**Kick-off: two-load drop unit for multirotors**

Our customer rents multirotors and accessories to rescue, survey and farm crews. They want a payload release that hangs under the aircraft and drops two separate loads. Crews handle it with gloves and seldom gently, and the depot repairs it between hires.

**Loads.** Each of the two stations carries 5 kg, 10 kg in all. Each must stand three times its rating as a proof load, both together, without permanent set. Allow for one g of braking in any horizontal direction. Cargo hangs on rings or cord loops up to 7 mm thick.

**Function.** On command it drops one chosen load, both in turn, or both together. A load must be free within half a second. Neither a lost signal nor a lost supply may drop cargo.

**Aircraft side (fixed).** The aircraft has a slide-in socket. Its grooves take rails 3.5 mm thick, 33 mm long and 43 mm across the pair. Just behind them are catch recesses for a latch 48 mm across. A seven-way blade connector of 2.5 mm pitch, level with the rails, gives 24 V at no more than 1.2 A, a PWM command and a status line. A gloved hand must free the unit without tools, with at most 20 N.

**Limits.** No more than 100 mm wide, 125 mm long and 110 mm high with everything in its worst position, and no more than 550 g. It works from −20 to 60 °C and in light rain.

**Service.** The depot should change a worn drive with ordinary hand tools in half an hour.

**Volume and cost.** 300 a year. This is a middle-priced product: cost counts, but not ahead of surviving the hire.

**Making.** We have the usual small-firm workshop: printing, sheet work, machining, assembly and bench electronics. Outside suppliers cover castings, mouldings, stock sections, springs, circuit boards, heat treatment, plating, coating and catalogue parts.

## Design

**Holding a load without the drive carrying it**

Five kilograms is 49 N a station. The proof load is 147 N a station, so 294 N passes through the mount. The drive must let go under 49 N, but it should not carry 49 N all through the flight.

That decides the release. A swinging hook with its load 10 mm from the pivot puts 49 N × 10 mm = 0.49 N m on its drive continuously, and 1.47 N m at proof. A pin sliding across a slot takes the load sideways, and the drive only meets friction. I choose the pin.

The slot is 8.5 mm wide for the 7 mm ring. Shut, the pin reaches about 4 mm into the cheek beyond the slot. Open, its tip stands 1.7 mm behind the slot's near edge. The stroke is therefore 14.5 mm.

The pin is 3.98 mm in diameter and runs dry in a bought PTFE-lined bush 15 mm long, so there is no grease to stiffen at −20 °C. The far cheek is bored 4.3 mm and only stops the ring slipping off. The pin is thus a cantilever. With the ring at the slot's far edge, 9.75 mm from the bush, proof load gives 147 × 9.75 / 6.19 mm³ = 232 MPa. Stainless 420 at 32 HRC yields at roughly 800 MPa.

With the ring there, the bush's end reactions add up to 113 N. At a bush friction of 0.15 and a ring friction of 0.3, the pull is 0.15 × 113 + 0.3 × 49 = 31.7 N.

A solenoid is the simple way to pull a pin. With a 16 mm plunger and a 14.5 mm gap, 30 N needs about 7,100 ampere-turns. At half the supply, 0.6 A, that is some 12,000 turns, far too heavy for 550 g. A standard 40 × 20 mm servo with metal gears is rated at 0.54 N m and stalls at 1.62 N m.

The crank radius is 15.5 mm and its effective lever with the pin shut is 15.2 mm, so release takes 31.7 N × 15.2 mm = 0.48 N m. With the ring in the middle of the slot it is 0.42 N m. The margin on the rating is small. A dirty bush at 0.25 friction needs 0.65 N m, which only the stall reserve covers.

The crank swings 62° between open and shut, with 8° spare at each end. Half a spline tooth is 7.2°, so a crank on its nearest tooth still clears the slot and still enters the far cheek. It is milled acetal with a broached spline. At stall its teeth carry 1.62 N m / 2.83 mm over 17.5 mm², about 33 MPa.

The link is 1 mm stainless 420, laser-cut and bent twice to step 6.25 mm from pin to crank. At the open end of travel the lever falls to 11.25 mm, so a stalled servo puts 144 N in the link. The offset bends it with 144 × 3.1 / 0.6 mm³, about 750 MPa, so it is hardened to 48 HRC. Its shank lies 0.8 mm below the line of its eyes to pass under the servo's gear cover.

**Two stations in 125 mm**

Each bracket is 74 mm long. End to end they take 148 mm, which is too long. I put them side by side and turn one by 180°, so the servo bodies lie past each other between webs 39 mm apart. One bracket design then serves both sides.

The bracket is milled from 6061-T6, with a 3 mm web, an 11.5 mm hook block and a 3 mm flange. The pin hangs 6 mm outboard of the web's middle. At the narrowest section, beside the lightening eye, proof load bends about 10.7 mm of web with 147 × 6 / 16 mm³ = 55 MPa. One g of braking sideways together with the rated load gives about 92 MPa, against a yield of 240.

**From the pins up to the rails**

The electronics need a box, and the box lies in the load path. Milling a half shell from solid starts with a 450 g block to leave about 60 g. Folded sheet needs board guides and screw bosses added. A mould does not pay at 300 a year. The enclosure trade sells an 88 × 38 mm aluminium section by length, with board grooves and screw ports along it. I saw both halves from that one section at 100 mm and drill them differently.

The tongue and groove at the seam only line the halves up. The weight crosses through the 1.5 mm end plates, so the four lower end screws share 294 N at proof, on average 74 N each in shear.

The roof is 1.5 mm thick and takes everything through four M3 screws. A 54 × 40 × 2.5 mm backing plate inside spreads that. At proof I estimate 105 MPa in the roof, which yields at 170, and 150 MPa in the plate, which yields at 240, still to be tested.

The mount is a milled 6061-T6 block with the rails in one piece with it. A thumbscrew would lock it to the aircraft, but gloved crews can forget to tighten one. Instead two milled 7075 pawls snap out behind the rails. The rails carry the weight; the pawls only stop the unit sliding back. At one g that is 102 N, or 51 N each.

One spring between the pawls, of 0.35 mm wire with 36 coils, has a rate of about 0.2 N/mm and pushes with 2.4 to 3.5 N. Pressing the acetal button 5 mm draws both pawls in by 3 mm. Without friction that takes 2 × 3.5 × 3/5 = 4.2 N; with friction I expect 7 to 10 N.

**Wires, water and power**

The blade socket sits on a small board in the mount. Four wires drop through a spigot into the box, with a loop long enough to lay the roof aside. The control board steps 24 V down to 6 V and fuses each servo separately. Its converter is to hold its own input current to 1.05 A, but that limit isn't in the design yet.

The servo leads run in braided sleeves over the servos and up through one split grommet in the floor. Inside, a cable tie takes any pull. The plugs pass the bare 13 mm hole before the grommet closes round the wires. The boards are to be varnished, the spigot is potted and the floor has two drains. The seams have no gaskets.

**Building and mending it**

Pin, link and crank go together first. They slide into the bracket, and the servo enters the crank's spline from the inner side. The board slides into the lower shell, both stations are screwed on from inside through 8 mm holes in the board, and the leads are plugged in. The finished mount goes on the roof, then the roof and end plates close the box.

To change a servo, the depot takes out the four upper end screws, lifts the roof, unplugs both leads and removes three bracket screws. The grommet is pushed down out of the floor and the cable tie cut, and the station comes away whole. The crank screw and four ear screws then free the servo. A new tie goes on at refitting.

**Against the memo**

- Rated load: to be tested. Releasing 5 kg takes 0.48 N m of the rated 0.54 with a clean bush, but a dirty one goes past the rating, so the bush needs a wiper or the servo a higher rating.
- Proof load: to be tested. The pieces worked out above hold; the floor round the front bracket screws needs the pull test.
- Braking at one g: to be tested. The bracket's web holds by calculation, but the tipping load on the floor and roof screws is not worked out, and must be before the unit flies.
- 7 mm rings: met, 8.5 mm slot.
- Half a second: 62° at 324°/s is 0.19 s, perhaps 0.27 s under load. To be timed.
- Three drop modes and lost signal: the hardware allows them, but the firmware is not written. To be tested.
- Lost supply: missed as a positive lock. The linkage has no dead centre with the pin shut, so only friction holds it, and swinging cargo could work it back and fall on someone. Before release the crank and link must be laid out anew to shut the pin past dead centre, with a stop beyond and over half a spline tooth, 7.2°, to spare on the way to each. The swing, the servo's load, the release time and the size then have to be worked out again, as the servo may have to move.
- 24 V, 1.2 A: missed as drawn. In normal use the firmware must stagger the starts. If both servos jam, they ask for 27.6 W until they cut out after 8 s, which through a 90 % converter would be 1.28 A. A limit of 1.05 A must be added to the converter to prevent that: even if it is 10% off, the unit will draw 1.05 × 1.1 = 1.16 A. Jammed servos then share 1.05 × 24 × 0.9 = 22.7 W and push about a tenth less.
- Socket: met in size, with rails 3.5 mm thick, 32.7 mm long for the 33 mm grooves and 43 mm across, pawls 48 mm across, and the seven-way connector of 2.5 mm pitch level with the rails. Fit to be tried.
- Unlatching below 20 N: to be tested.
- Size: met as drawn, at 88 × 113 × 99 mm of the 100 × 125 × 110 allowed, with the cranks at their furthest out and furthest down.
- Mass: met, about 450 g against 550.
- −20 to 60 °C and light rain: to be tested.
- Rough handling: not shown. The cranks and links lie open beside the brackets, and drop tests must tell whether they need a guard.
- Drive change: to be tested. Spare servos are supplied with sleeve and plug fitted and already driven to the shut angle, as hand tools wouldn't suffice otherwise; the half hour is to be timed.
- Cost: not costed. No piece needs its own mould or die.

The model doesn't have the new crank and link yet: it still has the old ones, with no dead centre or stop at the shut end.

design.py (build123d, millimetres) builds the pieces and their assembly, and ends with product, the parts list, where each made piece names the folder of its shop programs. Its other words: bodies: what moves as one, the first standing still; joins: how the copies of a body hold; joints: a tree, each at 0 in the pose drawn; stops: copies that meet at the end of a range; loops: pins that close a linkage; followers: pushed along until they touch; springs: their two ends; cables: drawn only; order: each copy with the way it comes from, and how far; show: about six seconds of the product at work; stands: false if it is held, hung or bolted down; mounted: what a wall, door or bench holds; part_of: the larger machine; in_place: wound, tied or threaded where it sits; carries: the load of its use; yearly: how many are made in a year; spec: the ratings, loads, sizes and flows of such a product; drives: what moves each axis; tools: tool points with their payload. Part 1 of 2:

FILE: design.py
"""Two-channel payload release for a multirotor: quick mount, control box and two servo-driven pin stations."""
from collections import Counter
from math import asin, cos, degrees, radians, sin, tan

from build123d import *


# Threads: major diameter: (pitch, tap drill)
THREAD = {1.6: (0.35, 1.25), 2: (0.4, 1.6), 2.5: (0.45, 2.05), 3: (0.5, 2.5)}
M3_CLEAR, M2_CLEAR, DRILL_POINT, REAM_STOCK = 3.4, 2.2, 140, 0.2
WASHER_D, WASHER_T = 7, 0.5
BUTTON_HEAD = (5.7, 1.65, 2)  # ISO 7380 M3: across, high, key
LEAD_IN = 0.3
FLAT_HEAD_D, FLAT_HEAD_RIM = 5.8, 0.15  # DIN 7991 M3
SMALL_HEAD_D = 3.8  # DIN 7991 M2

# Control box. The shells are sawn from the enclosure trade's stock section, which is sold by the length.
BOX_W, BOX_H, BOX_L, BOX_R = 88, 38, 100, 4
BOX_Z = 35.5
ROOF_Z, SEAM_Z = BOX_Z + BOX_H, BOX_Z + BOX_H / 2
SEAM_BREAK = 0.3
WALL = 1.5
PORT_X, PORT_Z = 40.75, 4.75
PORT_MOUTH, PORT_BOSS_X, PORT_TAP = 1.2, 38.2, 8
LEDGE_Z, BOARD_SLOT, RIB_T, RIB_X = 8.2, 2, 1.2, 39.5  # board groove
TONGUE_W, TONGUE_H, GROOVE_W, GROOVE_H, LIP_H = 1.1, 1.3, 1.4, 1.6, 3  # interlocking edges
PLATE_T, PLATE_SINK = 1.5, 5.4
GROMMET_HOLE, GROMMET_BORE, GROMMET_D, GROMMET_LIP = 13, 4.4, 17, 1.5  # the plugs pass the bare hole, then the split grommet closes round the leads
GROMMET_SLIT, TIE_W, TIE_T, TIE_HEAD = 0.1, 2.5, 1, 3.6
SHEET_W, SHEET_L, SHEET_T, SHEET_CLEAR = 75, 99, 0.5, 1  # insulating sheet
PAD_L, PAD_H, PAD_T = 60, 8, 3  # foam pads, squeezed by a third
DRAIN_AT, DRAIN_D = (34, -45), 2  # in two opposite corners of the floor
# The roof lies on a backing plate. With 147 N on each station the plate bears 150 MPa of its 240, the roof 105 of its 170.
BACKING_L, BACKING_W, BACKING_T, BACKING_R = 54, 40, 2.5, 5

# Servo, standard size. Heights count from the ears' seat on the web.
SERVO_Y, SERVO_Z = 31, 19.5
CASE_L, CASE_W, CASE_R, SHAFT_OFFSET = 40, 20.2, 1.2, 10
CASE_BASE, CASE_SEAMS, CASE_SHOULDER, CASE_TOP = -26.5, (-20.5, -4.1), 6.4, 10
CASE_BOSSES = ((13, 10.7), (10, 11.6))  # diameter, height
HUMP_W, HUMP_END, HUMP_FOOT = 19, -23.5, -26.5
CASE_RIB_PITCH, CASE_RIB_T, CASE_RIB_KNEE, CASE_RIB_FOOT = 4.2, 0.7, -25.7, -29
BASE_BEVEL, BASE_SCREWS, BASE_NOOK = 1.5, (35.6, 15.4), 5
EAR_L, EAR_W, EAR_T, EAR_HOLE, EAR_MOUTH, EAR_HOLES = 54.4, 19.6, 2.4, 4.5, 2.4, (49.5, 10)
GLAND_Z, GLAND_L = -21.5, 1.5
CASE_SEAM_W, CASE_DIMPLE_D, CASE_RING_AT, EAR_RIB_W, EAR_RIB_H = 0.3, 2.7, (-9, 5.6), 1.6, 0.6
SPLINE_TEETH, SPLINE_D, SPLINE_ROOT, SPLINE_L, SPLINE_FIT = 25, 5.9, 5.4, 3, 0.04  # 25T servo spline
SHAFT_FOOT, SHAFT_TAP = 7, 6

# Bracket. Outlines are (y, z) of the right-hand station; thicknesses count from the web's inner face.
WEB_X, WEB_T, HOOK_T = 19.5, 3, 11.5
FLANGE_T, FLANGE_W, FLANGE_Y0, FLANGE_Y1 = 3, 9.5, -16, 50
TAB_W, TAB_Y1 = 15.5, 8
WEB_BOTTOM, GUIDE_Y, GUIDE_H, HOOK_H = 6.3, 7, 9.1, 21.2
SLOT_Y, SLOT_W, SLOT_H, SLOT_R, SLOT_LEAD = -13.5, 8.5, 18, 3.5, 1.2
CHEEK = ((-20.3, 0), (-22.4, 7.8), (-19.8, 16.5))
WAIST = (CHEEK[-1], (-18.6, 21), (-20.2, 25.3))
NOSE = (WAIST[-1], (-21.7, 29.6), (-17.5, BOX_Z))
HEEL = ((42, WEB_BOTTOM), (46.2, 7.6), (49, 11))
TAIL = ((51.5, 19), (51.6, 22), (49.6, 25.6))
NECK = (TAIL[-1], (48.5, 28.6), (FLANGE_Y1, 31.5))
HOOK_BACK, HOOK_R = ((-8.3, HOOK_H), (-4.3, GUIDE_H)), 3.5
EYE_CORNERS, EYE_R = ((-16, 29.7), (-14, 24.7), (-9.3, 29.7)), 2.5
WINDOW_L, WINDOW_W, WINDOW_R = 40.6, 20.6, 1.6
NOTCH_Y, NOTCH_W, NOTCH_TOP = 14.8, 9, 31.8
TAIL_HOLE_Y, TAIL_HOLE_D = 47.8, 5
PIN_X, PIN_Z, BORE_D = 27, 5.5, 4.3
# The pin runs dry in one PTFE-lined bush and stands clear of the bores in both cheeks.
BUSH_BORE, BUSH_SEAT, BUSH_L, BUSH_PRESS, BUSH_LEAD, SEAT_RUNOUT = 4, 5.5, 15, 0.04, 0.8, 0.5  # ISO 3547 diameters, pressed to the floor of an H7 seat
FLANGE_SCREWS = ((25.5, -11.5), (30.5, 3.5), (25.5, 41))  # x, y
FLANGE_DOWELS, DOWEL_HOLE, DOWEL_DEPTH = ((25.5, -3.5), (25.5, 33)), 2.3, 2.2
DOWEL_D, DOWEL_L, DOWEL_WALL, DOWEL_GRIP = 2, 4, 0.4, 0.04  # ISO 8752 spring pin, 2.3 across when free; drawn closed up in its hole

# Crank, link and pin
CRANK_X, HUB_D, HUB_L, HUB_BLEND = 31.3, 9.5, 2.7, 0.5
ARM_L, ARM_W, ARM_T, ARM_TIP_R, ARM_EDGE = 25.5, 12, 4, 4.5, 1
CRANK_R, SPARE_HOLES, SPARE_D = 15.5, (9, 12, 19.5), 1.5
SOCKET_DEPTH, CENTRE_HOLE = 3.5, 3.2
RECESS_D, RECESS_DEPTH = 6, 1.6
LINK_L = 19
LINK_T, LINK_W, LINK_BEND, LINK_R = 1, 3.6, 60, 1.5
LINK_DROP = 0.8  # the shank lies below the line of the eyes, so that it passes under the servo's gear cover as the pin opens
BIG_EYE, SMALL_EYE, EYE_BLEND = 7, 5.5, 1
BIG_HOLE, SMALL_HOLE, LINK_PLAY = 3.1, 2.1, 0.25  # both eyes float sideways, which takes up 0.5 either way along the servo's shaft
LINK_OFFSET = CRANK_X + HUB_L - LINK_PLAY - LINK_T / 2 - PIN_X
# Both eyes turn on plain shoulders. The locknut is tightened against one; the other is tightened against the fork's outer leg.
PIVOT_D, PIVOT_L, PIVOT_THREAD_L, PIVOT_SEAT = 2.98, ARM_T + LINK_T + 2 * LINK_PLAY, 4.5, 2.9  # 3 f9, pressed through the crank
WRIST_D, WRIST_L, WRIST_THREAD_L, WRIST_HOLE = 1.98, 3, 1.5, 2.05  # 2 f9
PIN_D, PIN_TAIL, FORK_W = 3.98, 3, LINK_T + 2 * LINK_PLAY  # 4 f7, for the ISO 3547 bush
PIN_L, PIN_NOSE, PIN_BREAK, FORK_DEPTH = 36.2, 0.8, 0.3, 3.3
# Crank angles count below the horizontal. Shut, the tip is flush with the outer cheek; it leaves the slot at 28 degrees.
# Dropping 5 kg takes 0.33 N m at a bush friction of 0.08 and 0.42 at 0.15.
# The pin shuts from open at any friction under 0.38, and from the very end of its range under 0.25.
CRANK_OPEN, CRANK_SHUT = 20, 82
CRANK_SPARE = 8  # over half a spline tooth at each end: on its nearest tooth the crank opens and shuts without trimming
CRANK_ENDS = (CRANK_OPEN - CRANK_SPARE, CRANK_SHUT + CRANK_SPARE)
CRANK_AT = {"A": 40, "B": CRANK_ENDS[0]}
SIDE = {"A": -1, "B": 1}

# Quick mount. Heights count from the roof.
MOUNT_X0, MOUNT_X1, MOUNT_W, MOUNT_H, MOUNT_R = -31, 11, 37, 18.5, 1
FOOT_X, FOOT_W, FOOT_H, FOOT_R = -37.5, 20, 5, 2.2
HEAD_X = -23.5
RAIL_X0, RAIL_OUT, RAIL_Z, RAIL_T, RAIL_TAPER, RAIL_TIP = -21.7, 3, 10.5, 3.5, 3.2, 0.8
RAIL_DIMPLE_X, RAIL_DIMPLE_D, RAIL_DIMPLE_DEPTH = 4.3, 1.2, 1
FACE_T, FACE_R, FACE_SCREW_Y, FACE_Z = 2.5, 2, 14, 12.2
PORTHOLE_L, PORTHOLE_H = 21.4, 6.2
LID_T, LID_BEVEL = 1.2, 0.7
LID_SCREWS = [(x, y) for x in (-17.5, -1.5) for y in (-14.5, 14.5)]
MOUNT_SCREWS = [(x, y) for x in (-17.5, 5.5) for y in (-14.5, 14.5)]
M3_DEPTHS, M2_DEPTHS = (7, 8.5), (4.6, 5.8)  # tapped, drilled
SPIGOT_X, SPIGOT_D, SPIGOT_BORE, SPIGOT_H, SPIGOT_PLAY = -2, 17, 14, 3.5, 0.2
POCKET_X, POCKET_W, POCKET_Z, POCKET_R = -11.5, 22, 7.6, 2.2
RELIEF_X, RELIEF_L, RELIEF_W, RELIEF_Z = 5.5, 6, 19, FOOT_H  # room for the solder tails
POTTING_Z = 4  # silicone buries the solder tails and shuts the way from the connector's window into the box

# Latch. The pawls carry a PTFE film and are laid in with silicone grease; the cams lie 31 degrees to the button's stroke, and it takes 7 to 10 N.
LATCH_Z, LATCH_PLAY, BUTTON_STROKE, PAWL_STROKE = 6.7, 0.1, 5, 3
BUTTON_X0, BUTTON_W, BUTTON_R, RIM_L, RIM_OUT = -41, 18, 2, 1.8, 0.5
BUTTON_H = MOUNT_H - LATCH_Z - 2 * LATCH_PLAY
GRIP_PITCH, GRIP_W, GRIP_DEPTH = 4.2, 1, 0.5
BUTTON_X1, CAM_X1, CAM_T = -32.4, -18, 3  # the tongue is guided on both sides of the pawls
SKID_X, SKID_W, SKID_R = -34, 8, 0.7  # carries the button outside the body
PAWL_X, PAWL_W, PAWL_H, PAWL_TIP, PAWL_R = -24.8, 5, 8.4, 24, 0.8
RAMP_L, RAMP_ANGLE, RAMP_R = 4.5, 30, 0.3
PAWL_STEP = (12.5, 18.3)
PAWL_Y0, PEG_Y, PEG_D, PEG_H = 3.5, 5.5, 2.5, 2.8
SPRING_D, SPRING_WIRE, SPRING_HOLE, SPRING_DEPTH, SPRING_Z, SPRING_FREE, SPRING_COILS = 3, 0.35, 3.2, 9, 4.2, 37, 36  # spring-hard wire, 2.4 to 3.5 N
SPRING_L = 2 * (PAWL_Y0 + SPRING_DEPTH)

# Boards and wiring
BOARD_W, BOARD_L, BOARD_T, BOARD_R, BOARD_WINDOW = 84.4, 96, 1.6, 2, 14
BOARD_Z = BOX_Z + LEDGE_Z
INLET_X0, INLET_X1, INLET_W = -11, 10.5, 21  # connector board
INLET_SCREWS, WIRE_PITCH = ((-8.3, -7.5), (-8.3, 7.5)), 3
BLADES, BLADE_PITCH, BLADE_W, BLADE_H, BLADE_SLOT = 7, 2.5, 20, 6, 0.5
BLADE_L, BLADE_ROW_X = 7, 6
XH_PITCH, XH_W, XH_H, XH_END, XH_ROW, XH_WALL, XH_FLOOR, XH_MATED, XH_GRIP = 2.5, 5.75, 7, 2.45, 0.5, 0.8, 2, 9.8, 0.04  # JST XH
SERVO_SOCKET_Y, SUPPLY_SOCKET_X, WIRE_D, LEAD_PITCH = 16, -17, 1.2, 1.3
WIRE_BEND, LOOP_Y, LOOP_Z = 3.7, -33, ROOF_Z - 8  # least bend radius; the harness's service loop
ACCESS_D = 8  # the bracket screws with their captive washers pass through the board
# The sleeve's way over the right-hand servo: centre, wide direction, half width, half thickness
SLEEVE = (
    ((WEB_X + GLAND_Z, SERVO_Y + CASE_L / 2 - SHAFT_OFFSET + GLAND_L, SERVO_Z), (0, 0, 1), 2.6, 1.4),
    ((-0.3, 45.8, 20.7), (-0.3, 0, 1), 3.2, 1.5),
    ((4.3, 47, 24.6), (-0.7, 0, 0.7), 4.6, 2),
    ((8.3, 45.4, 29.3), (-1, 0, 0.3), 4.8, 2.1),
    ((10, 40, 32.4), (-1, 0, 0), 4.6, 2.1),
    ((9.5, 33, 32.5), (-1, 0, 0), 4.6, 2.1),
    ((7.3, 25, 32.3), (-1, 0, 0), 4.4, 2.1),
    ((4.2, 17, 32), (-1, 0, 0), 4, 2),
    ((1.4, 10, 31.7), (-1, 0, 0), 3.5, 1.8),
)
SLEEVE_ENDS, SLEEVE_WALL, SLEEVE_STEPS = ((0, 1, 0), (-0.35, -1, 0)), 0.3, 20
BRAID_ROUND, BRAID_ALONG, BRAID_RISE = 8, 16, 0.3  # meshes of the weave, and how far each stands out


def blind_thread(d, tapped, drilled):
    """The room of a blind tapped hole, from z = 0 downward."""
    core = THREAD[d][1] / 2
    with BuildPart() as room:
        with BuildSketch(Plane.XZ):
            Polygon((0, 0), (0, -drilled - core / tan(radians(DRILL_POINT / 2))), (core, -drilled), (core, -tapped), (d / 2, -tapped), (d / 2, 0), align=None)
        revolve(axis=Axis.Z)
    return room.part


def spline_points(less=0.0):
    """The corners of the servo spline, smaller in diameter by less."""
    steps = 2 * SPLINE_TEETH
    rings = [(((SPLINE_ROOT if k % 2 else SPLINE_D) - less) / 2, radians(360 * k / steps)) for k in range(steps)]
    return [(r * cos(a), r * sin(a)) for r, a in rings]


def span(x0, x1, y0, y1, radius=0.0):
    """A rectangle between two pairs of limits."""
    with BuildSketch() as sketch:
        with Locations(((x0 + x1) / 2, (y0 + y1) / 2)):
            Rectangle(abs(x1 - x0), abs(y1 - y0))
        if radius:
            fillet(sketch.vertices(), radius)
    return sketch.sketch


def both_stations(points):
    return [(side * x, side * y) for side in SIDE.values() for x, y in points]


def near(corners, *points):
    return [c for c in corners if any(abs(c.X - x) + abs(c.Y - y) < 0.01 for x, y in points)]


# ---------------------------------------------------------------- control box

def shell_section():
    """One extrusion for both halves: screw ports, board grooves, a tongue on one edge and a groove in the other."""
    half, top = BOX_W / 2, BOX_H / 2
    joint = half - TONGUE_W - GROOVE_W / 2
    with BuildSketch() as section:
        with Locations((0, top)):
            RectangleRounded(BOX_W, BOX_H, BOX_R)
        add(span(-BOX_W, BOX_W, top, 2 * BOX_H), mode=Mode.SUBTRACT)
        chamfer(section.vertices().group_by(Axis.Y)[-1], SEAM_BREAK)
        add(span(-PORT_BOSS_X, PORT_BOSS_X, WALL, BOX_H, 1), mode=Mode.SUBTRACT)
        add(span(-RIB_X, RIB_X, LEDGE_Z, BOX_H), mode=Mode.SUBTRACT)
        add(span(WALL - half, half - WALL, LEDGE_Z, LEDGE_Z + BOARD_SLOT), mode=Mode.SUBTRACT)
        add(span(WALL - half, half - WALL, LEDGE_Z + BOARD_SLOT + RIB_T, BOX_H, 0.5), mode=Mode.SUBTRACT)
        for side in (-1, 1):
            with Locations((side * PORT_X, PORT_Z)):
                Circle(THREAD[3][1] / 2, mode=Mode.SUBTRACT)
            add(span(0, side * PORT_X, PORT_Z - PORT_MOUTH / 2, PORT_Z + PORT_MOUTH / 2), mode=Mode.SUBTRACT)
        add(span(joint - GROOVE_W / 2 - TONGUE_W, half - WALL / 2, top - LIP_H, top))
        add(span(joint - GROOVE_W / 2, joint + GROOVE_W / 2, top - GROOVE_H, BOX_H, 0.4), mode=Mode.SUBTRACT)
        add(span(WALL / 2 - half, TONGUE_W / 2 - joint, top - LIP_H / 2, top))
        add(span(-joint - TONGUE_W / 2, TONGUE_W / 2 - joint, top - 1, top + TONGUE_H, 0.4))
    return section.sketch


def shell_length():
    section = shell_section()
    with BuildPart() as shell:
        with BuildSketch(Plane.XZ):
            add(section)
        extrude(amount=BOX_L / 2, both=True)
        with Locations(*[(x, y, PORT_Z) for x in (-PORT_X, PORT_X) for y in (-BOX_L / 2, BOX_L / 2)]):
            Cylinder(3 / 2, 2 * PORT_TAP, rotation=(90, 0, 0), mode=Mode.SUBTRACT)
    return shell.part


def make_lower_shell():
    with BuildPart() as shell:
        add(shell_length())
        with BuildSketch():
            Circle(GROMMET_HOLE / 2)
            with Locations(*both_stations(FLANGE_SCREWS)):
                Circle(M3_CLEAR / 2)
            with Locations(*both_stations(FLANGE_DOWELS)):
                Circle(DOWEL_HOLE / 2)
            with Locations(*both_stations([DRAIN_AT])):
                Circle(DRAIN_D / 2)
        extrude(amount=WALL, mode=Mode.SUBTRACT)
    return shell.part


def make_upper_shell():
    """Built roof down, like the lower shell, and turned over about its length."""
    with BuildPart() as shell:
        add(shell_length())
        with BuildSketch():
            with Locations((-SPIGOT_X, 0)):
                Circle(SPIGOT_D / 2)
            with Locations(*[(-x, y) for x, y in MOUNT_SCREWS]):
                Circle(M3_CLEAR / 2)
        extrude(amount=WALL, mode=Mode.SUBTRACT)
    return shell.part


def make_backing_plate():
    with BuildPart() as plate:
        with BuildSketch():
            with Locations((SPIGOT_X, 0)):
                RectangleRounded(BACKING_L, BACKING_W, BACKING_R)
                Circle((SPIGOT_D + SPIGOT_PLAY) / 2, mode=Mode.SUBTRACT)
            with Locations(*MOUNT_SCREWS):
                Circle(M3_CLEAR / 2, mode=Mode.SUBTRACT)
        extrude(amount=BACKING_T)
    return plate.part


END_HOLES = [(x, z) for x in (-PORT_X, PORT_X) for z in (PORT_Z - BOX_H / 2, BOX_H / 2 - PORT_Z)]


def make_end_plate():
    with BuildPart() as plate:
        with BuildSketch():
            RectangleRounded(BOX_W, BOX_H, BOX_R)
        extrude(amount=PLATE_T)
        with Locations(*[(x, y, PLATE_T) for x, y in END_HOLES]):
            CounterSinkHole(M3_CLEAR / 2, PLATE_SINK / 2, counter_sink_angle=90)
    return plate.part


def make_insulating_sheet():
    with BuildPart() as sheet:
        with BuildSketch():
            RectangleRounded(SHEET_W, SHEET_L, BOARD_R)
            Circle((GROMMET_D + SHEET_CLEAR) / 2, mode=Mode.SUBTRACT)
            with Locations(*both_stations(FLANGE_SCREWS)):
                Circle((WASHER_D + SHEET_CLEAR) / 2, mode=Mode.SUBTRACT)
            with Locations(*both_stations(FLANGE_DOWELS)):
                Circle((DOWEL_D + SHEET_CLEAR) / 2, mode=Mode.SUBTRACT)
            with Locations(*both_stations([DRAIN_AT])):
                Circle((DRAIN_D + SHEET_CLEAR) / 2, mode=Mode.SUBTRACT)
        extrude(amount=SHEET_T)
    return sheet.part


def make_board_pad():
    with BuildPart() as pad:
        with BuildSketch():
            RectangleRounded(PAD_L, PAD_H, 1)
        extrude(amount=PAD_T)
    return pad.part


# ---------------------------------------------------------------- release station

EAR_SCREWS = [(SERVO_Y - SHAFT_OFFSET + a * EAR_HOLES[0] / 2, SERVO_Z + b * EAR_HOLES[1] / 2) for a in (-1, 1) for b in (-1, 1)]


def bracket_outline():
    """The web with the load slot."""
    with BuildSketch() as outline:
        with BuildLine():
            for arc in (CHEEK, WAIST, NOSE, HEEL, TAIL, NECK):
                ThreePointArc(*arc)
            Polyline(NOSE[-1], (FLANGE_Y1, BOX_Z), NECK[-1])
            Line(TAIL[0], HEEL[-1])
            Polyline(HEEL[0], (GUIDE_Y, WEB_BOTTOM), (GUIDE_Y, 0), CHEEK[0])
        make_face()
        fillet(near(outline.vertices(), (GUIDE_Y, WEB_BOTTOM)), HOOK_R)
        add(span(SLOT_Y - SLOT_W / 2, SLOT_Y + SLOT_W / 2, -SLOT_H, SLOT_H, SLOT_R), mode=Mode.SUBTRACT)
        chamfer(near(outline.vertices(), (SLOT_Y - SLOT_W / 2, 0), (SLOT_Y + SLOT_W / 2, 0)), SLOT_LEAD)
    return outline.sketch


def bracket_windows():
    """The servo window with its notch, and the lightening eye above the hook."""
    with BuildSketch() as windows:
        Polygon(*EYE_CORNERS, align=None)
        offset(amount=EYE_R)
        with Locations((SERVO_Y - SHAFT_OFFSET, SERVO_Z)):
            RectangleRounded(WINDOW_L, WINDOW_W, WINDOW_R)
        add(span(NOTCH_Y - NOTCH_W / 2, NOTCH_Y + NOTCH_W / 2, SERVO_Z, NOTCH_TOP, WINDOW_R))  # round corners
    return windows.sketch


def make_bracket():
    outline, windows = bracket_outline(), bracket_windows()
    with BuildPart() as bracket:
        extrude(outline, amount=WEB_T, dir=(0, 0, 1))
        with BuildSketch() as hook:
            Polygon((-BOX_L / 2, HOOK_H), (-BOX_L / 2, 0), (GUIDE_Y, 0), (GUIDE_Y, GUIDE_H), *HOOK_BACK[::-1], align=None)
            fillet(near(hook.vertices(), *HOOK_BACK), HOOK_R)
            add(outline, mode=Mode.INTERSECT)
        extrude(amount=HOOK_T, dir=(0, 0, 1))
        extrude(span(FLANGE_Y0, FLANGE_Y1, BOX_Z - FLANGE_T, BOX_Z), amount=FLANGE_W)
        extrude(span(FLANGE_Y0, TAB_Y1, BOX_Z - FLANGE_T, BOX_Z), amount=TAB_W)
        extrude(windows, amount=WEB_T, both=True, mode=Mode.SUBTRACT)
        chamfer([e for wire in bracket.faces().sort_by(Axis.Z)[0].inner_wires() for e in wire.edges()], LEAD_IN)
        with Locations(*EAR_SCREWS):
            Hole(3 / 2)
        with Locations((TAIL_HOLE_Y, SERVO_Z)):
            Hole(TAIL_HOLE_D / 2)
        with Locations((0, PIN_Z, PIN_X - WEB_X)):
            Cylinder(BORE_D / 2, BOX_L, rotation=(0, 90, 0), mode=Mode.SUBTRACT)
        for d, depth in ((BUSH_SEAT, BUSH_L - SEAT_RUNOUT), (BUSH_SEAT - REAM_STOCK, BUSH_L)):
            with Locations((GUIDE_Y - depth / 2, PIN_Z, PIN_X - WEB_X)):
                Cylinder(d / 2, depth, rotation=(0, 90, 0), mode=Mode.SUBTRACT)
        for y, r, turn in ((GUIDE_Y, BUSH_SEAT / 2 + LEAD_IN, -90), (CHEEK[1][0], BORE_D / 2 + LEAD_IN, 90)):
            with Locations(Pos(y, PIN_Z, PIN_X - WEB_X) * Rot(0, turn, 0)):
                Cone(r, 0, r, align=(Align.CENTER, Align.CENTER, Align.MIN), mode=Mode.SUBTRACT)
        for d, depth, places in ((3, FLANGE_T, FLANGE_SCREWS), (DOWEL_D, DOWEL_DEPTH, FLANGE_DOWELS)):
            with Locations(*[(y, BOX_Z, x - WEB_X) for x, y in places]):
                Cylinder(d / 2, 2 * depth, rotation=(90, 0, 0), mode=Mode.SUBTRACT)
    return bracket.part


def make_crank():
    with BuildPart() as crank:
        with BuildSketch(Plane.XY.offset(HUB_L)) as arm:
            add(span(0, ARM_L, -ARM_W / 2, ARM_W / 2))
            fillet(arm.vertices().group_by(Axis.X)[-1], ARM_TIP_R)
            Circle(ARM_W / 2)
        extrude(amount=ARM_T)
        fillet(crank.edges().group_by(Axis.Z)[-1], ARM_EDGE)
        with BuildSketch():
            Circle(HUB_D / 2)
        extrude(amount=HUB_L)
        fillet(crank.edges().filter_by(lambda e: e.is_closed).sort_by(Axis.Z)[-1], HUB_BLEND)
        with BuildSketch():
            Polygon(*spline_points(), align=None)
        extrude(amount=SPLINE_L, mode=Mode.SUBTRACT)
        Cylinder((SPLINE_ROOT - 0.1) / 2, 2 * SOCKET_DEPTH, mode=Mode.SUBTRACT)
        with Locations((0, 0, HUB_L + ARM_T)):
            CounterBoreHole(CENTRE_HOLE / 2, RECESS_D / 2, RECESS_DEPTH)
        with Locations((CRANK_R, 0)):
            Hole(PIVOT_SEAT / 2)
        with Locations(*[(r, 0) for r in SPARE_HOLES]):
            Hole(SPARE_D / 2)
    return crank.part


LINK_RUN = LINK_OFFSET / tan(radians(LINK_BEND))


def link_outline(length):
    with BuildSketch() as outline:
        add(span(0, length, -LINK_DROP - LINK_W / 2, LINK_W / 2 - LINK_DROP))
        Circle(SMALL_EYE / 2)
        with Locations((length, 0)):
            Circle(BIG_EYE / 2)
        fillet([v for v in outline.vertices() if abs(abs(v.Y + LINK_DROP) - LINK_W / 2) < 0.01], EYE_BLEND)
    return outline.sketch


def make_link():
    outline = link_outline(LINK_L)
    with BuildPart() as link:
        with BuildSketch(Plane.XZ):
            with BuildLine() as middle:
                Polyline((-SMALL_EYE, 0), ((LINK_L - LINK_RUN) / 2, 0), ((LINK_L + LINK_RUN) / 2, LINK_OFFSET), (LINK_L + BIG_EYE, LINK_OFFSET))
                fillet(middle.vertices().sort_by(Axis.X)[1:3], LINK_R + LINK_T / 2)
                offset(amount=LINK_T / 2)
            make_face()
        extrude(amount=BIG_EYE, both=True)
        extrude(outline, amount=2 * LINK_OFFSET, both=True, mode=Mode.INTERSECT)
        Hole(SMALL_HOLE / 2)
        with Locations((LINK_L, 0)):
            Hole(BIG_HOLE / 2)
    return link.part


def make_pin():
    with BuildPart() as pin:
        with BuildSketch(Plane.XY.offset(-PIN_TAIL)):
            Circle(PIN_D / 2)
        extrude(amount=PIN_TAIL + PIN_L)
        chamfer(pin.edges().sort_by(Axis.Z)[0], PIN_BREAK)
        fillet(pin.edges().sort_by(Axis.Z)[-1], PIN_NOSE)
        with BuildSketch(Plane.XZ):
            add(span(-FORK_W / 2, FORK_W / 2, -PIN_TAIL, FORK_DEPTH))
        extrude(amount=PIN_D, both=True, mode=Mode.SUBTRACT)
        Cylinder(1.6 / 2, 2 * PIN_D, rotation=(0, 90, 0), mode=Mode.SUBTRACT)
        with BuildSketch(Plane.YZ):
            Circle(WRIST_HOLE / 2)
        extrude(amount=-PIN_D, mode=Mode.SUBTRACT)
    return pin.part


# ---------------------------------------------------------------- quick mount

CAM_Z = MOUNT_H - CAM_T - 2 * LATCH_PLAY


def make_mount_body():
    half, way = MOUNT_W / 2, BUTTON_W / 2 + LATCH_PLAY
    back, front = PAWL_X - PAWL_W / 2 - LATCH_PLAY, PAWL_X + PAWL_W / 2 + LATCH_PLAY
    m3, m2 = blind_thread(3, *M3_DEPTHS), blind_thread(2, *M2_DEPTHS)
    with BuildPart() as body:
        with BuildSketch() as base:
            add(span(HEAD_X, MOUNT_X1, -half, half))
            add(span(FOOT_X, HEAD_X, -FOOT_W / 2, FOOT_W / 2))
            fillet([v for v in base.vertices() if v.X < 0], FOOT_R)
        extrude(amount=FOOT_H)
        with BuildSketch(Plane.XY.offset(FOOT_H)) as head:
            add(span(MOUNT_X0, MOUNT_X1, -half, half))
            fillet(head.vertices().group_by(Axis.X)[0], MOUNT_R)
        extrude(amount=MOUNT_H - FOOT_H)
        with BuildSketch(Plane.XY.offset(FOOT_H)) as skid:
            add(span(SKID_X, MOUNT_X0, -SKID_W / 2, SKID_W / 2))
            add(span(MOUNT_X0, back, -way, way))
            fillet(near(skid.vertices(), (MOUNT_X0, -SKID_W / 2), (MOUNT_X0, SKID_W / 2)), POCKET_R)
            fillet(skid.vertices().group_by(Axis.X)[0], SKID_R)
        extrude(amount=LATCH_Z - FOOT_H)
        with BuildSketch(Plane.XY.offset(RAIL_Z)) as rails:
            edge = [(RAIL_X0, half + RAIL_OUT), (MOUNT_X1 - RAIL_TAPER, half + RAIL_OUT), (MOUNT_X1, half + RAIL_TIP)]
            Polygon(*[(x, -y) for x, y in edge], *edge[::-1], align=None)
            fillet([v for v in rails.vertices() if v.X < MOUNT_X1 - 1], MOUNT_R)
        extrude(amount=RAIL_T)
        with Locations(*[(RAIL_DIMPLE_X, side * (half + RAIL_OUT), RAIL_Z + RAIL_T / 2) for side in (-1, 1)]):
            Cylinder(RAIL_DIMPLE_D / 2, 2 * RAIL_DIMPLE_DEPTH, rotation=(90, 0, 0), mode=Mode.SUBTRACT)
        with BuildSketch():
            with Locations((SPIGOT_X, 0)):
                Circle((SPIGOT_D - SPIGOT_PLAY) / 2)
        extrude(amount=-SPIGOT_H)
        # Ways of the pawls, the button and its cam tongue
        extrude(span(back, front, -MOUNT_W, MOUNT_W).moved(Pos(0, 0, LATCH_Z)), amount=MOUNT_H, mode=Mode.SUBTRACT)
        with BuildSketch(Plane.XY.offset(RAIL_Z + RAIL_T)):  # the mouths are rounded above the rails
            add(span(back - MOUNT_R, front + MOUNT_R, -MOUNT_W, MOUNT_W))
            add(span(MOUNT_X0, back, -half, half, MOUNT_R), mode=Mode.SUBTRACT)
            add(span(front, MOUNT_X1, -half, half, MOUNT_R), mode=Mode.SUBTRACT)
        extrude(amount=MOUNT_H, mode=Mode.SUBTRACT)
        extrude(span(FOOT_X, PAWL_X, -way, way).moved(Pos(0, 0, LATCH_Z)), amount=MOUNT_H, mode=Mode.SUBTRACT)
        extrude(span(FOOT_X, CAM_X1 + BUTTON_STROKE, -way, way, POCKET_R).moved(Pos(0, 0, CAM_Z)), amount=MOUNT_H, mode=Mode.SUBTRACT)
        # Connector pocket and cable way
        extrude(span(POCKET_X, 2 * MOUNT_X1, -POCKET_W / 2, POCKET_W / 2, POCKET_R).moved(Pos(0, 0, POCKET_Z)), amount=MOUNT_H, mode=Mode.SUBTRACT)
        with BuildSketch(Plane.XY.offset(RELIEF_Z)):
            with Locations((RELIEF_X, 0)):
                RectangleRounded(RELIEF_L, RELIEF_W, POCKET_R)
        extrude(amount=MOUNT_H, mode=Mode.SUBTRACT)
        with Locations((SPIGOT_X, 0)):
            Hole(SPIGOT_BORE / 2)
        chamfer(body.edges().group_by(Axis.Z)[0], LEAD_IN)
        with Locations(*[Pos(x, y, 0) * Rot(180, 0, 0) for x, y in MOUNT_SCREWS], *[Pos(MOUNT_X1, y, FACE_Z) * Rot(0, 90, 0) for y in (-FACE_SCREW_Y, FACE_SCREW_Y)]):
            add(m3, mode=Mode.SUBTRACT)
        with Locations(*[(x, y, MOUNT_H) for x, y in LID_SCREWS], *[(x, y, POCKET_Z) for x, y in INLET_SCREWS]):
            add(m2, mode=Mode.SUBTRACT)
    return body.part


def make_mount_face():
    with BuildPart() as plate:
        extrude(span(-MOUNT_W / 2, MOUNT_W / 2, 0, MOUNT_H), amount=FACE_T)
        fillet(plate.edges().filter_by(Axis.Y).group_by(Axis.Z)[-1], FACE_R)
        with BuildSketch():
            with Locations((0, FACE_Z)):
                SlotOverall(PORTHOLE_L, PORTHOLE_H)
        extrude(amount=FACE_T, mode=Mode.SUBTRACT)
        with Locations((-FACE_SCREW_Y, FACE_Z, FACE_T), (FACE_SCREW_Y, FACE_Z, FACE_T)):
            CounterSinkHole(M3_CLEAR / 2, FLAT_HEAD_D / 2, counter_sink_angle=90)
    return plate.part


def lid_outline():
    with BuildSketch() as outline:
        add(span(MOUNT_X0, MOUNT_X1 + FACE_T, -MOUNT_W / 2, MOUNT_W / 2))
        fillet(outline.vertices().group_by(Axis.X)[-1], FACE_R)
        fillet(outline.vertices().group_by(Axis.X)[0], MOUNT_R)
    return outline.sketch


def make_mount_lid():
    with BuildPart() as lid:
        extrude(lid_outline(), amount=LID_T)
        chamfer(lid.edges().group_by(Axis.Z)[-1], LID_BEVEL)
        with Locations(*[(x, y, LID_T) for x, y in LID_SCREWS]):
            CounterSinkHole(M2_CLEAR / 2, SMALL_HEAD_D / 2, counter_sink_angle=90)
    return lid.part


def cam_windows():
    """The slanted side of each window draws a pawl in as the button is pressed; the socket can push either pawl in without moving the button."""
    with BuildSketch() as windows:
        Polygon((PAWL_X, PEG_Y), (PAWL_X - BUTTON_STROKE, PEG_Y - PAWL_STROKE), (PAWL_X, PEG_Y - PAWL_STROKE), align=None)
        offset(amount=PEG_D / 2 + LATCH_PLAY / 2)
        mirror(about=Plane.XZ)
    return windows.sketch


def tongue_plan():
    """The tongue's corners clear those of its way."""
    return span(2 * BUTTON_X0, CAM_X1, -BUTTON_W / 2 - LATCH_PLAY, BUTTON_W / 2 + LATCH_PLAY, POCKET_R + 0.3)


def make_button():
    windows = cam_windows()
    with BuildPart() as button:
        with BuildSketch(Plane.YZ.offset(BUTTON_X0)):
            RectangleRounded(BUTTON_W, BUTTON_H, BUTTON_R)
        extrude(amount=CAM_X1 - BUTTON_X0)
        extrude(tongue_plan(), amount=BUTTON_H, both=True, mode=Mode.INTERSECT)
        with BuildSketch(Plane.YZ.offset(BUTTON_X0)):
            RectangleRounded(BUTTON_W + 2 * RIM_OUT, BUTTON_H + 2 * RIM_OUT, BUTTON_R + RIM_OUT)
        extrude(amount=RIM_L)
        chamfer(button.faces().sort_by(Axis.X)[0].edges(), RIM_OUT)
        with BuildSketch(Plane.XZ):
            add(span(BUTTON_X1, 0, -BUTTON_H, BUTTON_H / 2 - CAM_T))
            with Locations((BUTTON_X0, -GRIP_PITCH / 2), (BUTTON_X0, GRIP_PITCH / 2)):
                Rectangle(2 * GRIP_DEPTH, GRIP_W)
        extrude(amount=BUTTON_W, both=True, mode=Mode.SUBTRACT)
        extrude(windows, amount=BUTTON_H, both=True, mode=Mode.SUBTRACT)
    return button.part


def make_pawl(side):
    """side: -1 for the front pawl, 1 for the rear one. The ramp faces the way the mount slides in."""
    half = PAWL_W / 2
    with BuildPart() as pawl:
        with BuildSketch() as plan:
            add(span(-half, half, side * PAWL_Y0, side * PAWL_TIP))
            with Locations(Pos(half - RAMP_L, side * PAWL_TIP) * Rot(0, 0, -side * RAMP_ANGLE) * Pos(PAWL_W, side * half)):
                Rectangle(2 * PAWL_W, PAWL_W, mode=Mode.SUBTRACT)
            fillet([v for v in plan.vertices() if abs(v.Y) > PAWL_STEP[1]], RAMP_R)
        extrude(amount=PAWL_H)
        extrude(span(-half, half, side * PAWL_STEP[0], side * PAWL_STEP[1], PAWL_R), amount=BUTTON_H)
        with BuildSketch(Plane.XY.offset(PAWL_H)):
            with Locations((0, side * PEG_Y)):
                Circle(PEG_D / 2)
        extrude(amount=PEG_H)
        with Locations((0, 0, SPRING_Z)):
            Cylinder(SPRING_HOLE / 2, SPRING_L, rotation=(90, 0, 0), mode=Mode.SUBTRACT)
    return pawl.part


def make_front_pawl():
    return make_pawl(-1)


def make_rear_pawl():
    return make_pawl(1)


def ring(outer, inner, height):
    with BuildPart() as tube:
        with BuildSketch():
            Circle(outer / 2)
            Circle(inner / 2, mode=Mode.SUBTRACT)
        extrude(amount=height)
    return tube.part


def make_latch_spring():
    return ring(SPRING_D, SPRING_D - 2 * SPRING_WIRE, SPRING_L)


# ---------------------------------------------------------------- boards

def make_control_board():
    with BuildPart() as board:
        with BuildSketch():
            RectangleRounded(BOARD_W, BOARD_L, BOARD_R)
            RectangleRounded(BOARD_WINDOW, BOARD_WINDOW, BOARD_R, mode=Mode.SUBTRACT)
            with Locations(*both_stations(FLANGE_SCREWS)):
                Circle(ACCESS_D / 2, mode=Mode.SUBTRACT)
        extrude(amount=BOARD_T)
    return board.part


def make_connector_board():
    with BuildPart() as board:
        extrude(span(INLET_X0, INLET_X1, -INLET_W / 2, INLET_W / 2, BOARD_R), amount=BOARD_T)
        with Locations(*INLET_SCREWS):
            Hole(M2_CLEAR / 2)
    return board.part


# ---------------------------------------------------------------- bought parts

def make_servo_case():
    middle, end = (-SHAFT_OFFSET, 0), CASE_L / 2 - SHAFT_OFFSET
    with BuildPart() as case:
        with BuildSketch(Plane.XY.offset(CASE_BASE)):
            with Locations(middle):
                RectangleRounded(CASE_L, CASE_W, CASE_R)
        extrude(amount=CASE_SHOULDER - CASE_BASE)
        chamfer(case.edges().group_by(Axis.Z)[0], 1)
        fillet(case.edges().group_by(Axis.Z)[-1], 0.3)
        # Seams of the three-part case
        with BuildSketch(*[Plane.XY.offset(z) for z in CASE_SEAMS]):
            with Locations(middle):
                Rectangle(CASE_L + 1, CASE_W + 1)
                RectangleRounded(CASE_L - 0.5, CASE_W - 0.5, CASE_R, mode=Mode.SUBTRACT)
        extrude(amount=CASE_SEAM_W / 2, both=True, mode=Mode.SUBTRACT)
        # Gear cover with its ramp, ribs and bearing bosses
        with BuildSketch(Plane.XY.offset(CASE_SHOULDER)):
            Circle(HUMP_W / 2)
            add(span(HUMP_END, 0, -HUMP_W / 2, HUMP_W / 2))
        extrude(amount=CASE_TOP - CASE_SHOULDER)
        fillet([e for e in case.edges().group_by(Axis.Z)[-1] if e.center().X > HUMP_END + 1], 0.6)
        with BuildSketch(Plane.XZ):
            Polygon((HUMP_FOOT, CASE_SHOULDER), (HUMP_END, CASE_SHOULDER), (HUMP_END, CASE_TOP), align=None)
        extrude(amount=2 * CASE_RIB_PITCH, both=True)
        with BuildSketch(*[Plane.XZ.offset(k * CASE_RIB_PITCH) for k in range(-2, 3)]):
            Polygon((CASE_RIB_FOOT, CASE_SHOULDER), (HUMP_END, CASE_SHOULDER), (HUMP_END, CASE_TOP), (CASE_RIB_KNEE, CASE_TOP), align=None)
        extrude(amount=CASE_RIB_T / 2, both=True)
        for d, top in CASE_BOSSES:
            with BuildSketch(Plane.XY.offset(CASE_TOP)):
                Circle(d / 2)
            extrude(amount=top - CASE_TOP)
        with Locations((*middle, CASE_TOP)):
            Cylinder(CASE_DIMPLE_D / 2, 0.8, mode=Mode.SUBTRACT)
        with BuildSketch(Plane.XY.offset(SHAFT_FOOT)):
            Circle(SPLINE_D / 2 + 0.03)
        extrude(amount=CASE_TOP, mode=Mode.SUBTRACT)
        # Ears with open holes and a rib
        with BuildSketch(Plane.XY.offset(-EAR_T)):
            with Locations(middle):
                RectangleRounded(EAR_L, EAR_W, CASE_R)
                with GridLocations(*EAR_HOLES, 2, 2):
                    Circle(EAR_HOLE / 2, mode=Mode.SUBTRACT)
                with GridLocations(EAR_L, EAR_HOLES[1], 2, 2):
                    Rectangle(EAR_HOLE, EAR_MOUTH, mode=Mode.SUBTRACT)
        extrude(amount=EAR_T)
        with Locations((*middle, -EAR_T)):
            Box(EAR_L - 1, EAR_RIB_W, 2 * EAR_RIB_H)
        # Four base screws in their nooks
        with BuildSketch(Plane.XY.offset(CASE_BASE)):
            with Locations(middle), GridLocations(CASE_L, CASE_W, 2, 2):
                RectangleRounded(2 * BASE_NOOK, 2 * BASE_NOOK, BASE_NOOK / 2)
        extrude(amount=BASE_BEVEL, mode=Mode.SUBTRACT)
        head = pan_screw(2, 1, 3.5, 1.3)
        with Locations((*middle, CASE_BASE + BASE_BEVEL)), GridLocations(*BASE_SCREWS, 2, 2):
            add(head, rotation=(180, 0, 0))
        with BuildSketch(Plane.XY.offset(CASE_BASE)):
            with Locations(CASE_RING_AT):
                Circle(CASE_DIMPLE_D / 2)
                Circle(CASE_DIMPLE_D / 4, mode=Mode.SUBTRACT)
        extrude(amount=0.2, mode=Mode.SUBTRACT)
        # Cable gland
        with BuildSketch(Plane.YZ.offset(end)):
            with Locations((0, GLAND_Z)):
                Ellipse(SLEEVE[0][2] - SLEEVE_WALL, SLEEVE[0][3] - SLEEVE_WALL)
        extrude(amount=GLAND_L, both=True)
    return case.part


SHAFT_TIP = CRANK_X - WEB_X + SOCKET_DEPTH


def make_servo_output():
    with BuildPart() as shaft:
        with BuildSketch(Plane.XY.offset(SHAFT_FOOT)):
            Circle(SPLINE_D / 2)
        extrude(amount=CASE_BOSSES[-1][1] - SHAFT_FOOT)
        with BuildSketch(Plane.XY.offset(CASE_BOSSES[-1][1])):
            Polygon(*spline_points(SPLINE_FIT), align=None)
        extrude(amount=SPLINE_L)
        with BuildSketch(Plane.XY.offset(SHAFT_TIP)):
            Circle(SPLINE_ROOT / 2 - 0.15)
        extrude(amount=-SPLINE_L)
        with Locations((0, 0, SHAFT_TIP)):
            Hole(3 / 2, SHAFT_TAP)
    return shaft.part


def sleeve_sections(steps=SLEEVE_STEPS):
    """Plane, half width and half thickness at even steps along the sleeve."""
    way = Edge.make_spline([Vector(row[0]) for row in SLEEVE], [Vector(heading) for heading in SLEEVE_ENDS], scale=False)
    marks, sections = [0, *[way.param_at_point(row[0]) for row in SLEEVE[1:-1]], 1], []
    for t in [i / steps for i in range(steps + 1)]:
        k = min(sum(mark <= t for mark in marks), len(marks) - 1)
        f, a, b = (t - marks[k - 1]) / (marks[k] - marks[k - 1]), SLEEVE[k - 1], SLEEVE[k]
        heading, wide = way.tangent_at(t), Vector(a[1]) * (1 - f) + Vector(b[1]) * f
        plane = Plane(way.position_at(t), x_dir=wide - heading * wide.dot(heading), z_dir=heading)
        sections.append((plane, a[2] + (b[2] - a[2]) * f, a[3] + (b[3] - a[3]) * f))
    return sections


def with_cuff(sections, steps):
    """The sleeve's sections, led by those of the straight cuff over the gland."""
    plane, wide, thick = sections[0]
    return [(plane.offset(GLAND_L * (k / steps - 1)), wide, thick) for k in range(steps)] + sections


def braid():
    """The weave: a domed diamond at each crossing of the strands, four sections long."""
    sections = with_cuff(sleeve_sections(4 * BRAID_ALONG), 2)

    def point(i, j, rise):
        plane, wide, thick = sections[min(max(i, 0), len(sections) - 1)]
        turn = radians(90 * j / BRAID_ROUND)
        return plane.from_local_coords(((wide + rise) * cos(turn), (thick + rise) * sin(turn)))

    return [Face.make_bezier_surface([[point(i + a + b, j + a - b, 0 if a or b else 4 * BRAID_RISE) for a in (-1, 0, 1)] for b in (-1, 0, 1)])
            for i in range(0, len(sections), 2) for j in range(i % 4, 4 * BRAID_ROUND, 4)]


def make_sleeve():
    """A straight cuff over the gland, a tight elbow, and the long run over the servo."""
    weave = Shell(braid())
    inner = [Wire(Edge.make_ellipse(wide - SLEEVE_WALL, thick - SLEEVE_WALL, plane)) for plane, wide, thick in with_cuff(sleeve_sections(), 1)]
    breaks = (0, 1, 2, 3, 5, 9, SLEEVE_STEPS + 1)  # short lofts through the bends
    lining = [face for a, b in zip(breaks, breaks[1:]) for face in Shell.make_loft(inner[a:b + 1]).faces()]
    rims = Wire.combine([edge for edge, uses in Counter(e for face in weave.faces() for e in face.edges()).items() if uses == 1])
    with BuildPart() as sleeve:
        add(Solid(Shell([*weave.faces(), *lining, *[Face(rims.sort_by_distance(inner[k])[0], [inner[k]]) for k in (0, -1)]])).fix())
    return sleeve.part


def make_grommet():
    with BuildPart() as grommet:
        with BuildSketch(Plane.XZ):
            add(span(GROMMET_BORE / 2, GROMMET_D / 2, -GROMMET_LIP, WALL + GROMMET_LIP, 1))
            add(span(GROMMET_HOLE / 2, GROMMET_D, 0, WALL), mode=Mode.SUBTRACT)
        revolve(axis=Axis.Z)
        extrude(span(-GROMMET_D, 0, -GROMMET_SLIT / 2, GROMMET_SLIT / 2), amount=GROMMET_D, both=True, mode=Mode.SUBTRACT)
    return grommet.part

def make_cable_tie():
    """Drawn tight round the six servo wires; it bears on the grommet when a lead is pulled."""
    wide, deep = 2 * LEAD_PITCH + WIRE_D, LEAD_PITCH + WIRE_D
    with BuildPart() as tie:
        with BuildSketch():
            RectangleRounded(wide + 2 * TIE_T, deep + 2 * TIE_T, WIRE_D / 2 + TIE_T)
            RectangleRounded(wide, deep, WIRE_D / 2, mode=Mode.SUBTRACT)
        extrude(amount=TIE_W)
        extrude(span((wide + TIE_T) / 2, (wide + TIE_T) / 2 + TIE_HEAD, -TIE_HEAD / 2, TIE_HEAD / 2, TIE_T / 2), amount=TIE_HEAD)
    return tie.part


def make_blade_socket():
    with BuildPart() as socket:
        extrude(span(-BLADE_L, 0, -BLADE_W / 2, BLADE_W / 2), amount=BLADE_H)
        chamfer(socket.edges().filter_by(Axis.Y).group_by(Axis.X)[-1].sort_by(Axis.Z)[-1], 0.8)
        with Locations((0, 0, BLADE_H)), GridLocations(0, BLADE_PITCH, 1, BLADES):
            Box(2 * (BLADE_L - 2), BLADE_SLOT, 2 * (BLADE_H - 0.4), mode=Mode.SUBTRACT)
    return socket.part


def make_xh_socket(ways):
    length = (ways - 1) * XH_PITCH + 2 * XH_END
    with BuildPart() as socket:
        with Locations((0, -XH_ROW, XH_H / 2)):
            Box(length, XH_W, XH_H)
        with Locations((0, -XH_ROW, XH_H / 2 + XH_FLOOR)):
            Box(length - 2 * XH_WALL, XH_W - 2 * XH_WALL, XH_H, mode=Mode.SUBTRACT)
        with Locations((0, XH_W / 2, XH_H)), GridLocations((ways - 1) * XH_PITCH, 0, 2, 1):
            Box(1.2, XH_W, XH_H, mode=Mode.SUBTRACT)  # keyways
    return socket.part


def make_xh_plug(ways):
    length = (ways - 1) * XH_PITCH + 2 * XH_END
    with BuildPart() as plug:
        with Locations((0, -XH_ROW, (XH_FLOOR + XH_MATED) / 2)):
            Box(length - 2 * XH_WALL + XH_GRIP, XH_W - 2 * XH_WALL + XH_GRIP, XH_MATED - XH_FLOOR)
        with Locations((0, -XH_ROW, XH_MATED - XH_WALL / 2)):
            Box(length, XH_W - 2 * XH_WALL, XH_WALL)  # grip
        with Locations((0, XH_W / 2 - XH_ROW - XH_WALL, XH_H)), GridLocations((ways - 1) * XH_PITCH, 0, 2, 1):
            Box(1, 2 * XH_WALL, 2 * (XH_MATED - XH_H))  # keys
    return plug.part


def socket_screw(d, length, head, key, key_depth, dome=None):
    """A hexagon socket screw. head: its outline (r, z) from the shank outward; dome: two more points of an arc."""
    top = (dome or head)[-1]
    with BuildPart() as screw:
        with BuildSketch(Plane.XZ):
            with BuildLine():
                Polyline(top, (0, top[1]), (0, -length), (0.4 * d, -length), (d / 2, 0.1 * d - length), *head)
                if dome:
                    ThreePointArc(head[-1], *dome)
            make_face()
        revolve(axis=Axis.Z)
        with BuildSketch(Plane.XY.offset(top[1])):
            RegularPolygon(key / 2, 6, major_radius=False)
        extrude(amount=-key_depth, mode=Mode.SUBTRACT)
    return screw.part


def button_screw(d, length, across, high, key, under=None):
    """under: the outline (r, z) from the thread to the head's underside, if a shoulder or washer lies between them."""
    under = under or [(d / 2, 0)]
    seat = under[-1][1]
    return socket_screw(d, length, [*under, (across / 2, seat), (across / 2, seat + 0.15 * high)], key, 0.65 * high,
                        [(0.38 * across, seat + 0.65 * high), (0.22 * across, seat + high)])


def washer_screw(length):
    """An M3 button head screw with its washer captive behind the rolled thread."""
    return button_screw(3, length - WASHER_T, *BUTTON_HEAD, [(3 / 2, 0), (WASHER_D / 2, 0), (WASHER_D / 2, WASHER_T)])


def make_pivot_screw():
    return button_screw(2.5, PIVOT_L + PIVOT_THREAD_L, 4.7, 1.7, 1.5, [(2.5 / 2, -PIVOT_L), (PIVOT_D / 2, -PIVOT_L), (PIVOT_D / 2, 0)])


def make_flat_screw():
    return socket_screw(3, 8 - FLAT_HEAD_RIM, [(1.5, 1.5 - FLAT_HEAD_D / 2), (FLAT_HEAD_D / 2, 0), (FLAT_HEAD_D / 2, FLAT_HEAD_RIM)], 2, 1.2)


def make_lid_screw():
    return socket_screw(2, 5, [(1, 1 - SMALL_HEAD_D / 2), (SMALL_HEAD_D / 2, 0)], 1.3, 0.8)


def pan_screw(d, length, across, high):
    with BuildPart() as screw:
        with BuildSketch():
            Circle(across / 2)
        extrude(amount=high)
        fillet(screw.edges().sort_by(Axis.Z)[-1], 0.55 * high)
        with BuildSketch():
            Circle(d / 2)
        extrude(amount=-length)
        chamfer(screw.edges().sort_by(Axis.Z)[0], 0.12 * d)
        with BuildSketch(Plane.XY.offset(high)):
            Rectangle(d, d / 4)
            Rectangle(d / 4, d)
        extrude(amount=-0.6 * high, mode=Mode.SUBTRACT)
    return screw.part


def make_pin_screw():
    plain = pan_screw(1.6, WRIST_L + WRIST_THREAD_L, 3.2, 1.3)
    with BuildPart() as screw:
        add(plain)
        with BuildSketch():
            Circle(WRIST_D / 2)
        extrude(amount=-WRIST_L)
    return screw.part


def make_locknut():
    with BuildPart() as nut:
        with BuildSketch():
            RegularPolygon(5 / 2, 6, major_radius=False)
        extrude(amount=2)
        with BuildSketch():
            Circle(4.7 / 2)
        extrude(amount=2.75)
        fillet(nut.edges().sort_by(Axis.Z)[-1], 0.5)
        Hole(2.5 / 2)
    return nut.part


def make_dowel():
    with BuildPart() as dowel:
        with BuildSketch():
            Circle((DOWEL_D + DOWEL_GRIP) / 2)
        extrude(amount=DOWEL_L)
        chamfer(dowel.edges().filter_by(GeomType.CIRCLE), DOWEL_WALL / 2)
        Hole(DOWEL_D / 2 - DOWEL_WALL)
    return dowel.part


def make_pin_bush():
    """Its lead-in clears the reamer's run-out, so that its end stops on the seat's floor."""
    inner, outer = BUSH_BORE / 2, (BUSH_SEAT + BUSH_PRESS) / 2
    with BuildPart() as bush:
        with BuildSketch(Plane.XZ):
            Polygon((inner, 0), (outer - LEAD_IN, 0), (outer, BUSH_LEAD), (outer, BUSH_L - BUSH_LEAD), (outer - LEAD_IN, BUSH_L), (inner, BUSH_L), align=None)
        revolve(axis=Axis.Z)
    return bush.part


def make_potting():
    """Poured through the spigot onto the back of the connector board, round the four wires of the harness."""
    with BuildPart() as potting:
        with BuildSketch(Plane.XY.offset(POTTING_Z)):
            with Locations((SPIGOT_X, 0)):
                Circle(SPIGOT_BORE / 2)
        extrude(amount=POCKET_Z - POTTING_Z)
        with BuildSketch(Plane.XY.offset(RELIEF_Z)):
            with Locations((RELIEF_X, 0)):
                RectangleRounded(RELIEF_L, RELIEF_W, POCKET_R)
        extrude(amount=POCKET_Z - RELIEF_Z)
        with Locations((SPIGOT_X, 0)), GridLocations(0, WIRE_PITCH, 1, 4):
            Hole(WIRE_D / 2)
    return potting.part


# ---------------------------------------------------------------- places

def linkage(angle):
    """For a crank angle: y and z of the crank pivot, y of the pin pivot, and the link's slope."""
    y, z = SERVO_Y + CRANK_R * cos(radians(angle)), SERVO_Z - CRANK_R * sin(radians(angle))
    slope = asin((z - PIN_Z) / LINK_L)
    return y, z, y - LINK_L * cos(slope), degrees(slope)


PIVOT = {s: linkage(CRANK_AT[s])[:2] for s in SIDE}
PIN_Y = {s: linkage(CRANK_AT[s])[2] for s in SIDE}
SLOPE = {s: linkage(CRANK_AT[s])[3] for s in SIDE}
TURN = {"A": Rot(0, 0, 180), "B": Rot(0, 0, 0)}
OVER = Rot(180, 0, 0)
ENDS = [TURN[s] * Plane.XZ.offset(BOX_L / 2).location * Pos(0, SEAM_Z) for s in "BA"]
FLOOR_Z, BOARD_TOP, PAWL_Z = BOX_Z + WALL, BOARD_Z + BOARD_T, ROOF_Z + LATCH_Z + LATCH_PLAY


def outward(s, x, y, z):
    """A place in station s with its z axis pointing away from the box's middle and its x axis toward the crank end."""
    return TURN[s] * Pos(x, y, z) * Plane.YZ.location


def spot(s, x, y, z):
    return [SIDE[s] * x, SIDE[s] * y, z]


if __name__ == "__main__":
    end_plate, pad, bracket, crank, link, pin = make_end_plate(), make_board_pad(), make_bracket(), make_crank(), make_link(), make_pin()
    case, output, sleeve, dowel, locknut = make_servo_case(), make_servo_output(), make_sleeve(), make_dowel(), make_locknut()
    flat_screw, lid_screw, pivot_screw, pin_screw = make_flat_screw(), make_lid_screw(), make_pivot_screw(), make_pin_screw()
    crank_screw, mount_screw = button_screw(3, 6, *BUTTON_HEAD), button_screw(3, 10, *BUTTON_HEAD)
    board_screw, bracket_screw, ear_screw = pan_screw(2, 5, 4, 1.6), washer_screw(5), washer_screw(6)
    servo_socket, servo_plug, bush = make_xh_socket(3), make_xh_plug(3), make_pin_bush()
    assembly = Compound(children=[
        Pos(0, 0, BOX_Z) * make_lower_shell(),  # Lower shell-1
        Pos(0, 0, ROOF_Z) * Rot(0, 180, 0) * make_upper_shell(),  # Upper shell-1
        *[end * end_plate for end in ENDS],  # End plate
        *[end * Pos(x, z, PLATE_T + (FLAT_HEAD_D - PLATE_SINK) / 2) * flat_screw for end in ENDS for x, z in END_HOLES],  # End screw
        *[end * Pos(0, BOARD_Z + BOARD_T / 2 - SEAM_Z, -PAD_T) * pad for end in ENDS],  # Board pad
        Pos(0, 0, FLOOR_Z) * make_insulating_sheet(),  # Insulating sheet-1
        Pos(0, 0, BOX_Z) * make_grommet(),  # Grommet-1
        Pos(0, 0, FLOOR_Z + GROMMET_LIP) * make_cable_tie(),  # Cable tie-1
        Pos(0, 0, BOARD_Z) * make_control_board(),  # Control board-1
        *[TURN[s] * Pos(0, SERVO_SOCKET_Y, BOARD_TOP) * servo_socket for s in SIDE],  # Servo socket
        *[TURN[s] * Pos(0, SERVO_SOCKET_Y, BOARD_TOP) * servo_plug for s in SIDE],  # Servo plug
        Pos(SUPPLY_SOCKET_X, 0, BOARD_TOP) * Rot(0, 0, -90) * make_xh_socket(4),  # Supply socket-1
        Pos(SUPPLY_SOCKET_X, 0, BOARD_TOP) * Rot(0, 0, -90) * make_xh_plug(4),  # Supply plug-1
        *[outward(s, WEB_X, 0, 0) * bracket for s in SIDE],  # Bracket
        *[TURN[s] * Pos(PIN_X, GUIDE_Y, PIN_Z) * Rot(90, 0, 0) * bush for s in SIDE],  # Pin bush
        *[Pos(x, y, BOX_Z - DOWEL_DEPTH) * dowel for x, y in both_stations(FLANGE_DOWELS)],  # Dowel
        *[Pos(x, y, FLOOR_Z) * bracket_screw for x, y in both_stations(FLANGE_SCREWS)],  # Bracket screw
        *[outward(s, WEB_X, SERVO_Y, SERVO_Z) * case for s in SIDE],  # Servo case
        *[outward(s, WEB_X, SERVO_Y, SERVO_Z) * Rot(0, 0, -CRANK_AT[s]) * output for s in SIDE],  # Servo output
        *[outward(s, WEB_X - EAR_T, y, z) * OVER * ear_screw for s in SIDE for y, z in EAR_SCREWS],  # Ear screw
        *[TURN[s] * sleeve for s in SIDE],  # Sleeve
        *[outward(s, CRANK_X, SERVO_Y, SERVO_Z) * Rot(0, 0, -CRANK_AT[s]) * crank for s in SIDE],  # Crank
        *[outward(s, CRANK_X + HUB_L + ARM_T - RECESS_DEPTH, SERVO_Y, SERVO_Z) * crank_screw for s in SIDE],  # Crank screw
        *[outward(s, CRANK_X + HUB_L + ARM_T - PIVOT_L, *PIVOT[s]) * OVER * pivot_screw for s in SIDE],  # Pivot screw
        *[outward(s, CRANK_X + HUB_L + ARM_T, *PIVOT[s]) * locknut for s in SIDE],  # Locknut
        *[outward(s, PIN_X, PIN_Y[s], PIN_Z) * Rot(0, 0, SLOPE[s]) * link for s in SIDE],  # Link
        *[TURN[s] * Pos(PIN_X, PIN_Y[s], PIN_Z) * Rot(90, 0, 0) * pin for s in SIDE],  # Pin
        *[outward(s, PIN_X + FORK_W / 2 - WRIST_L, PIN_Y[s], PIN_Z) * OVER * pin_screw for s in SIDE],  # Pin screw
        Pos(0, 0, ROOF_Z) * make_mount_body(),  # Mount body-1
        Pos(0, 0, ROOF_Z - WALL - BACKING_T) * make_backing_plate(),  # Backing plate-1
        *[Pos(x, y, ROOF_Z - WALL - BACKING_T) * OVER * mount_screw for x, y in MOUNT_SCREWS],  # Mount screw
        outward("B", MOUNT_X1, 0, ROOF_Z) * make_mount_face(),  # Mount face-1
        *[outward("B", MOUNT_X1 + FACE_T, y, ROOF_Z + FACE_Z) * flat_screw for y in (-FACE_SCREW_Y, FACE_SCREW_Y)],  # Face screw
        Pos(0, 0, ROOF_Z + MOUNT_H) * make_mount_lid(),  # Mount lid-1
        *[Pos(x, y, ROOF_Z + MOUNT_H + LID_T) * lid_screw for x, y in LID_SCREWS],  # Lid screw
        Pos(0, 0, PAWL_Z + BUTTON_H / 2) * make_button(),  # Button-1
        Pos(PAWL_X, 0, PAWL_Z) * make_front_pawl(),  # Front pawl-1
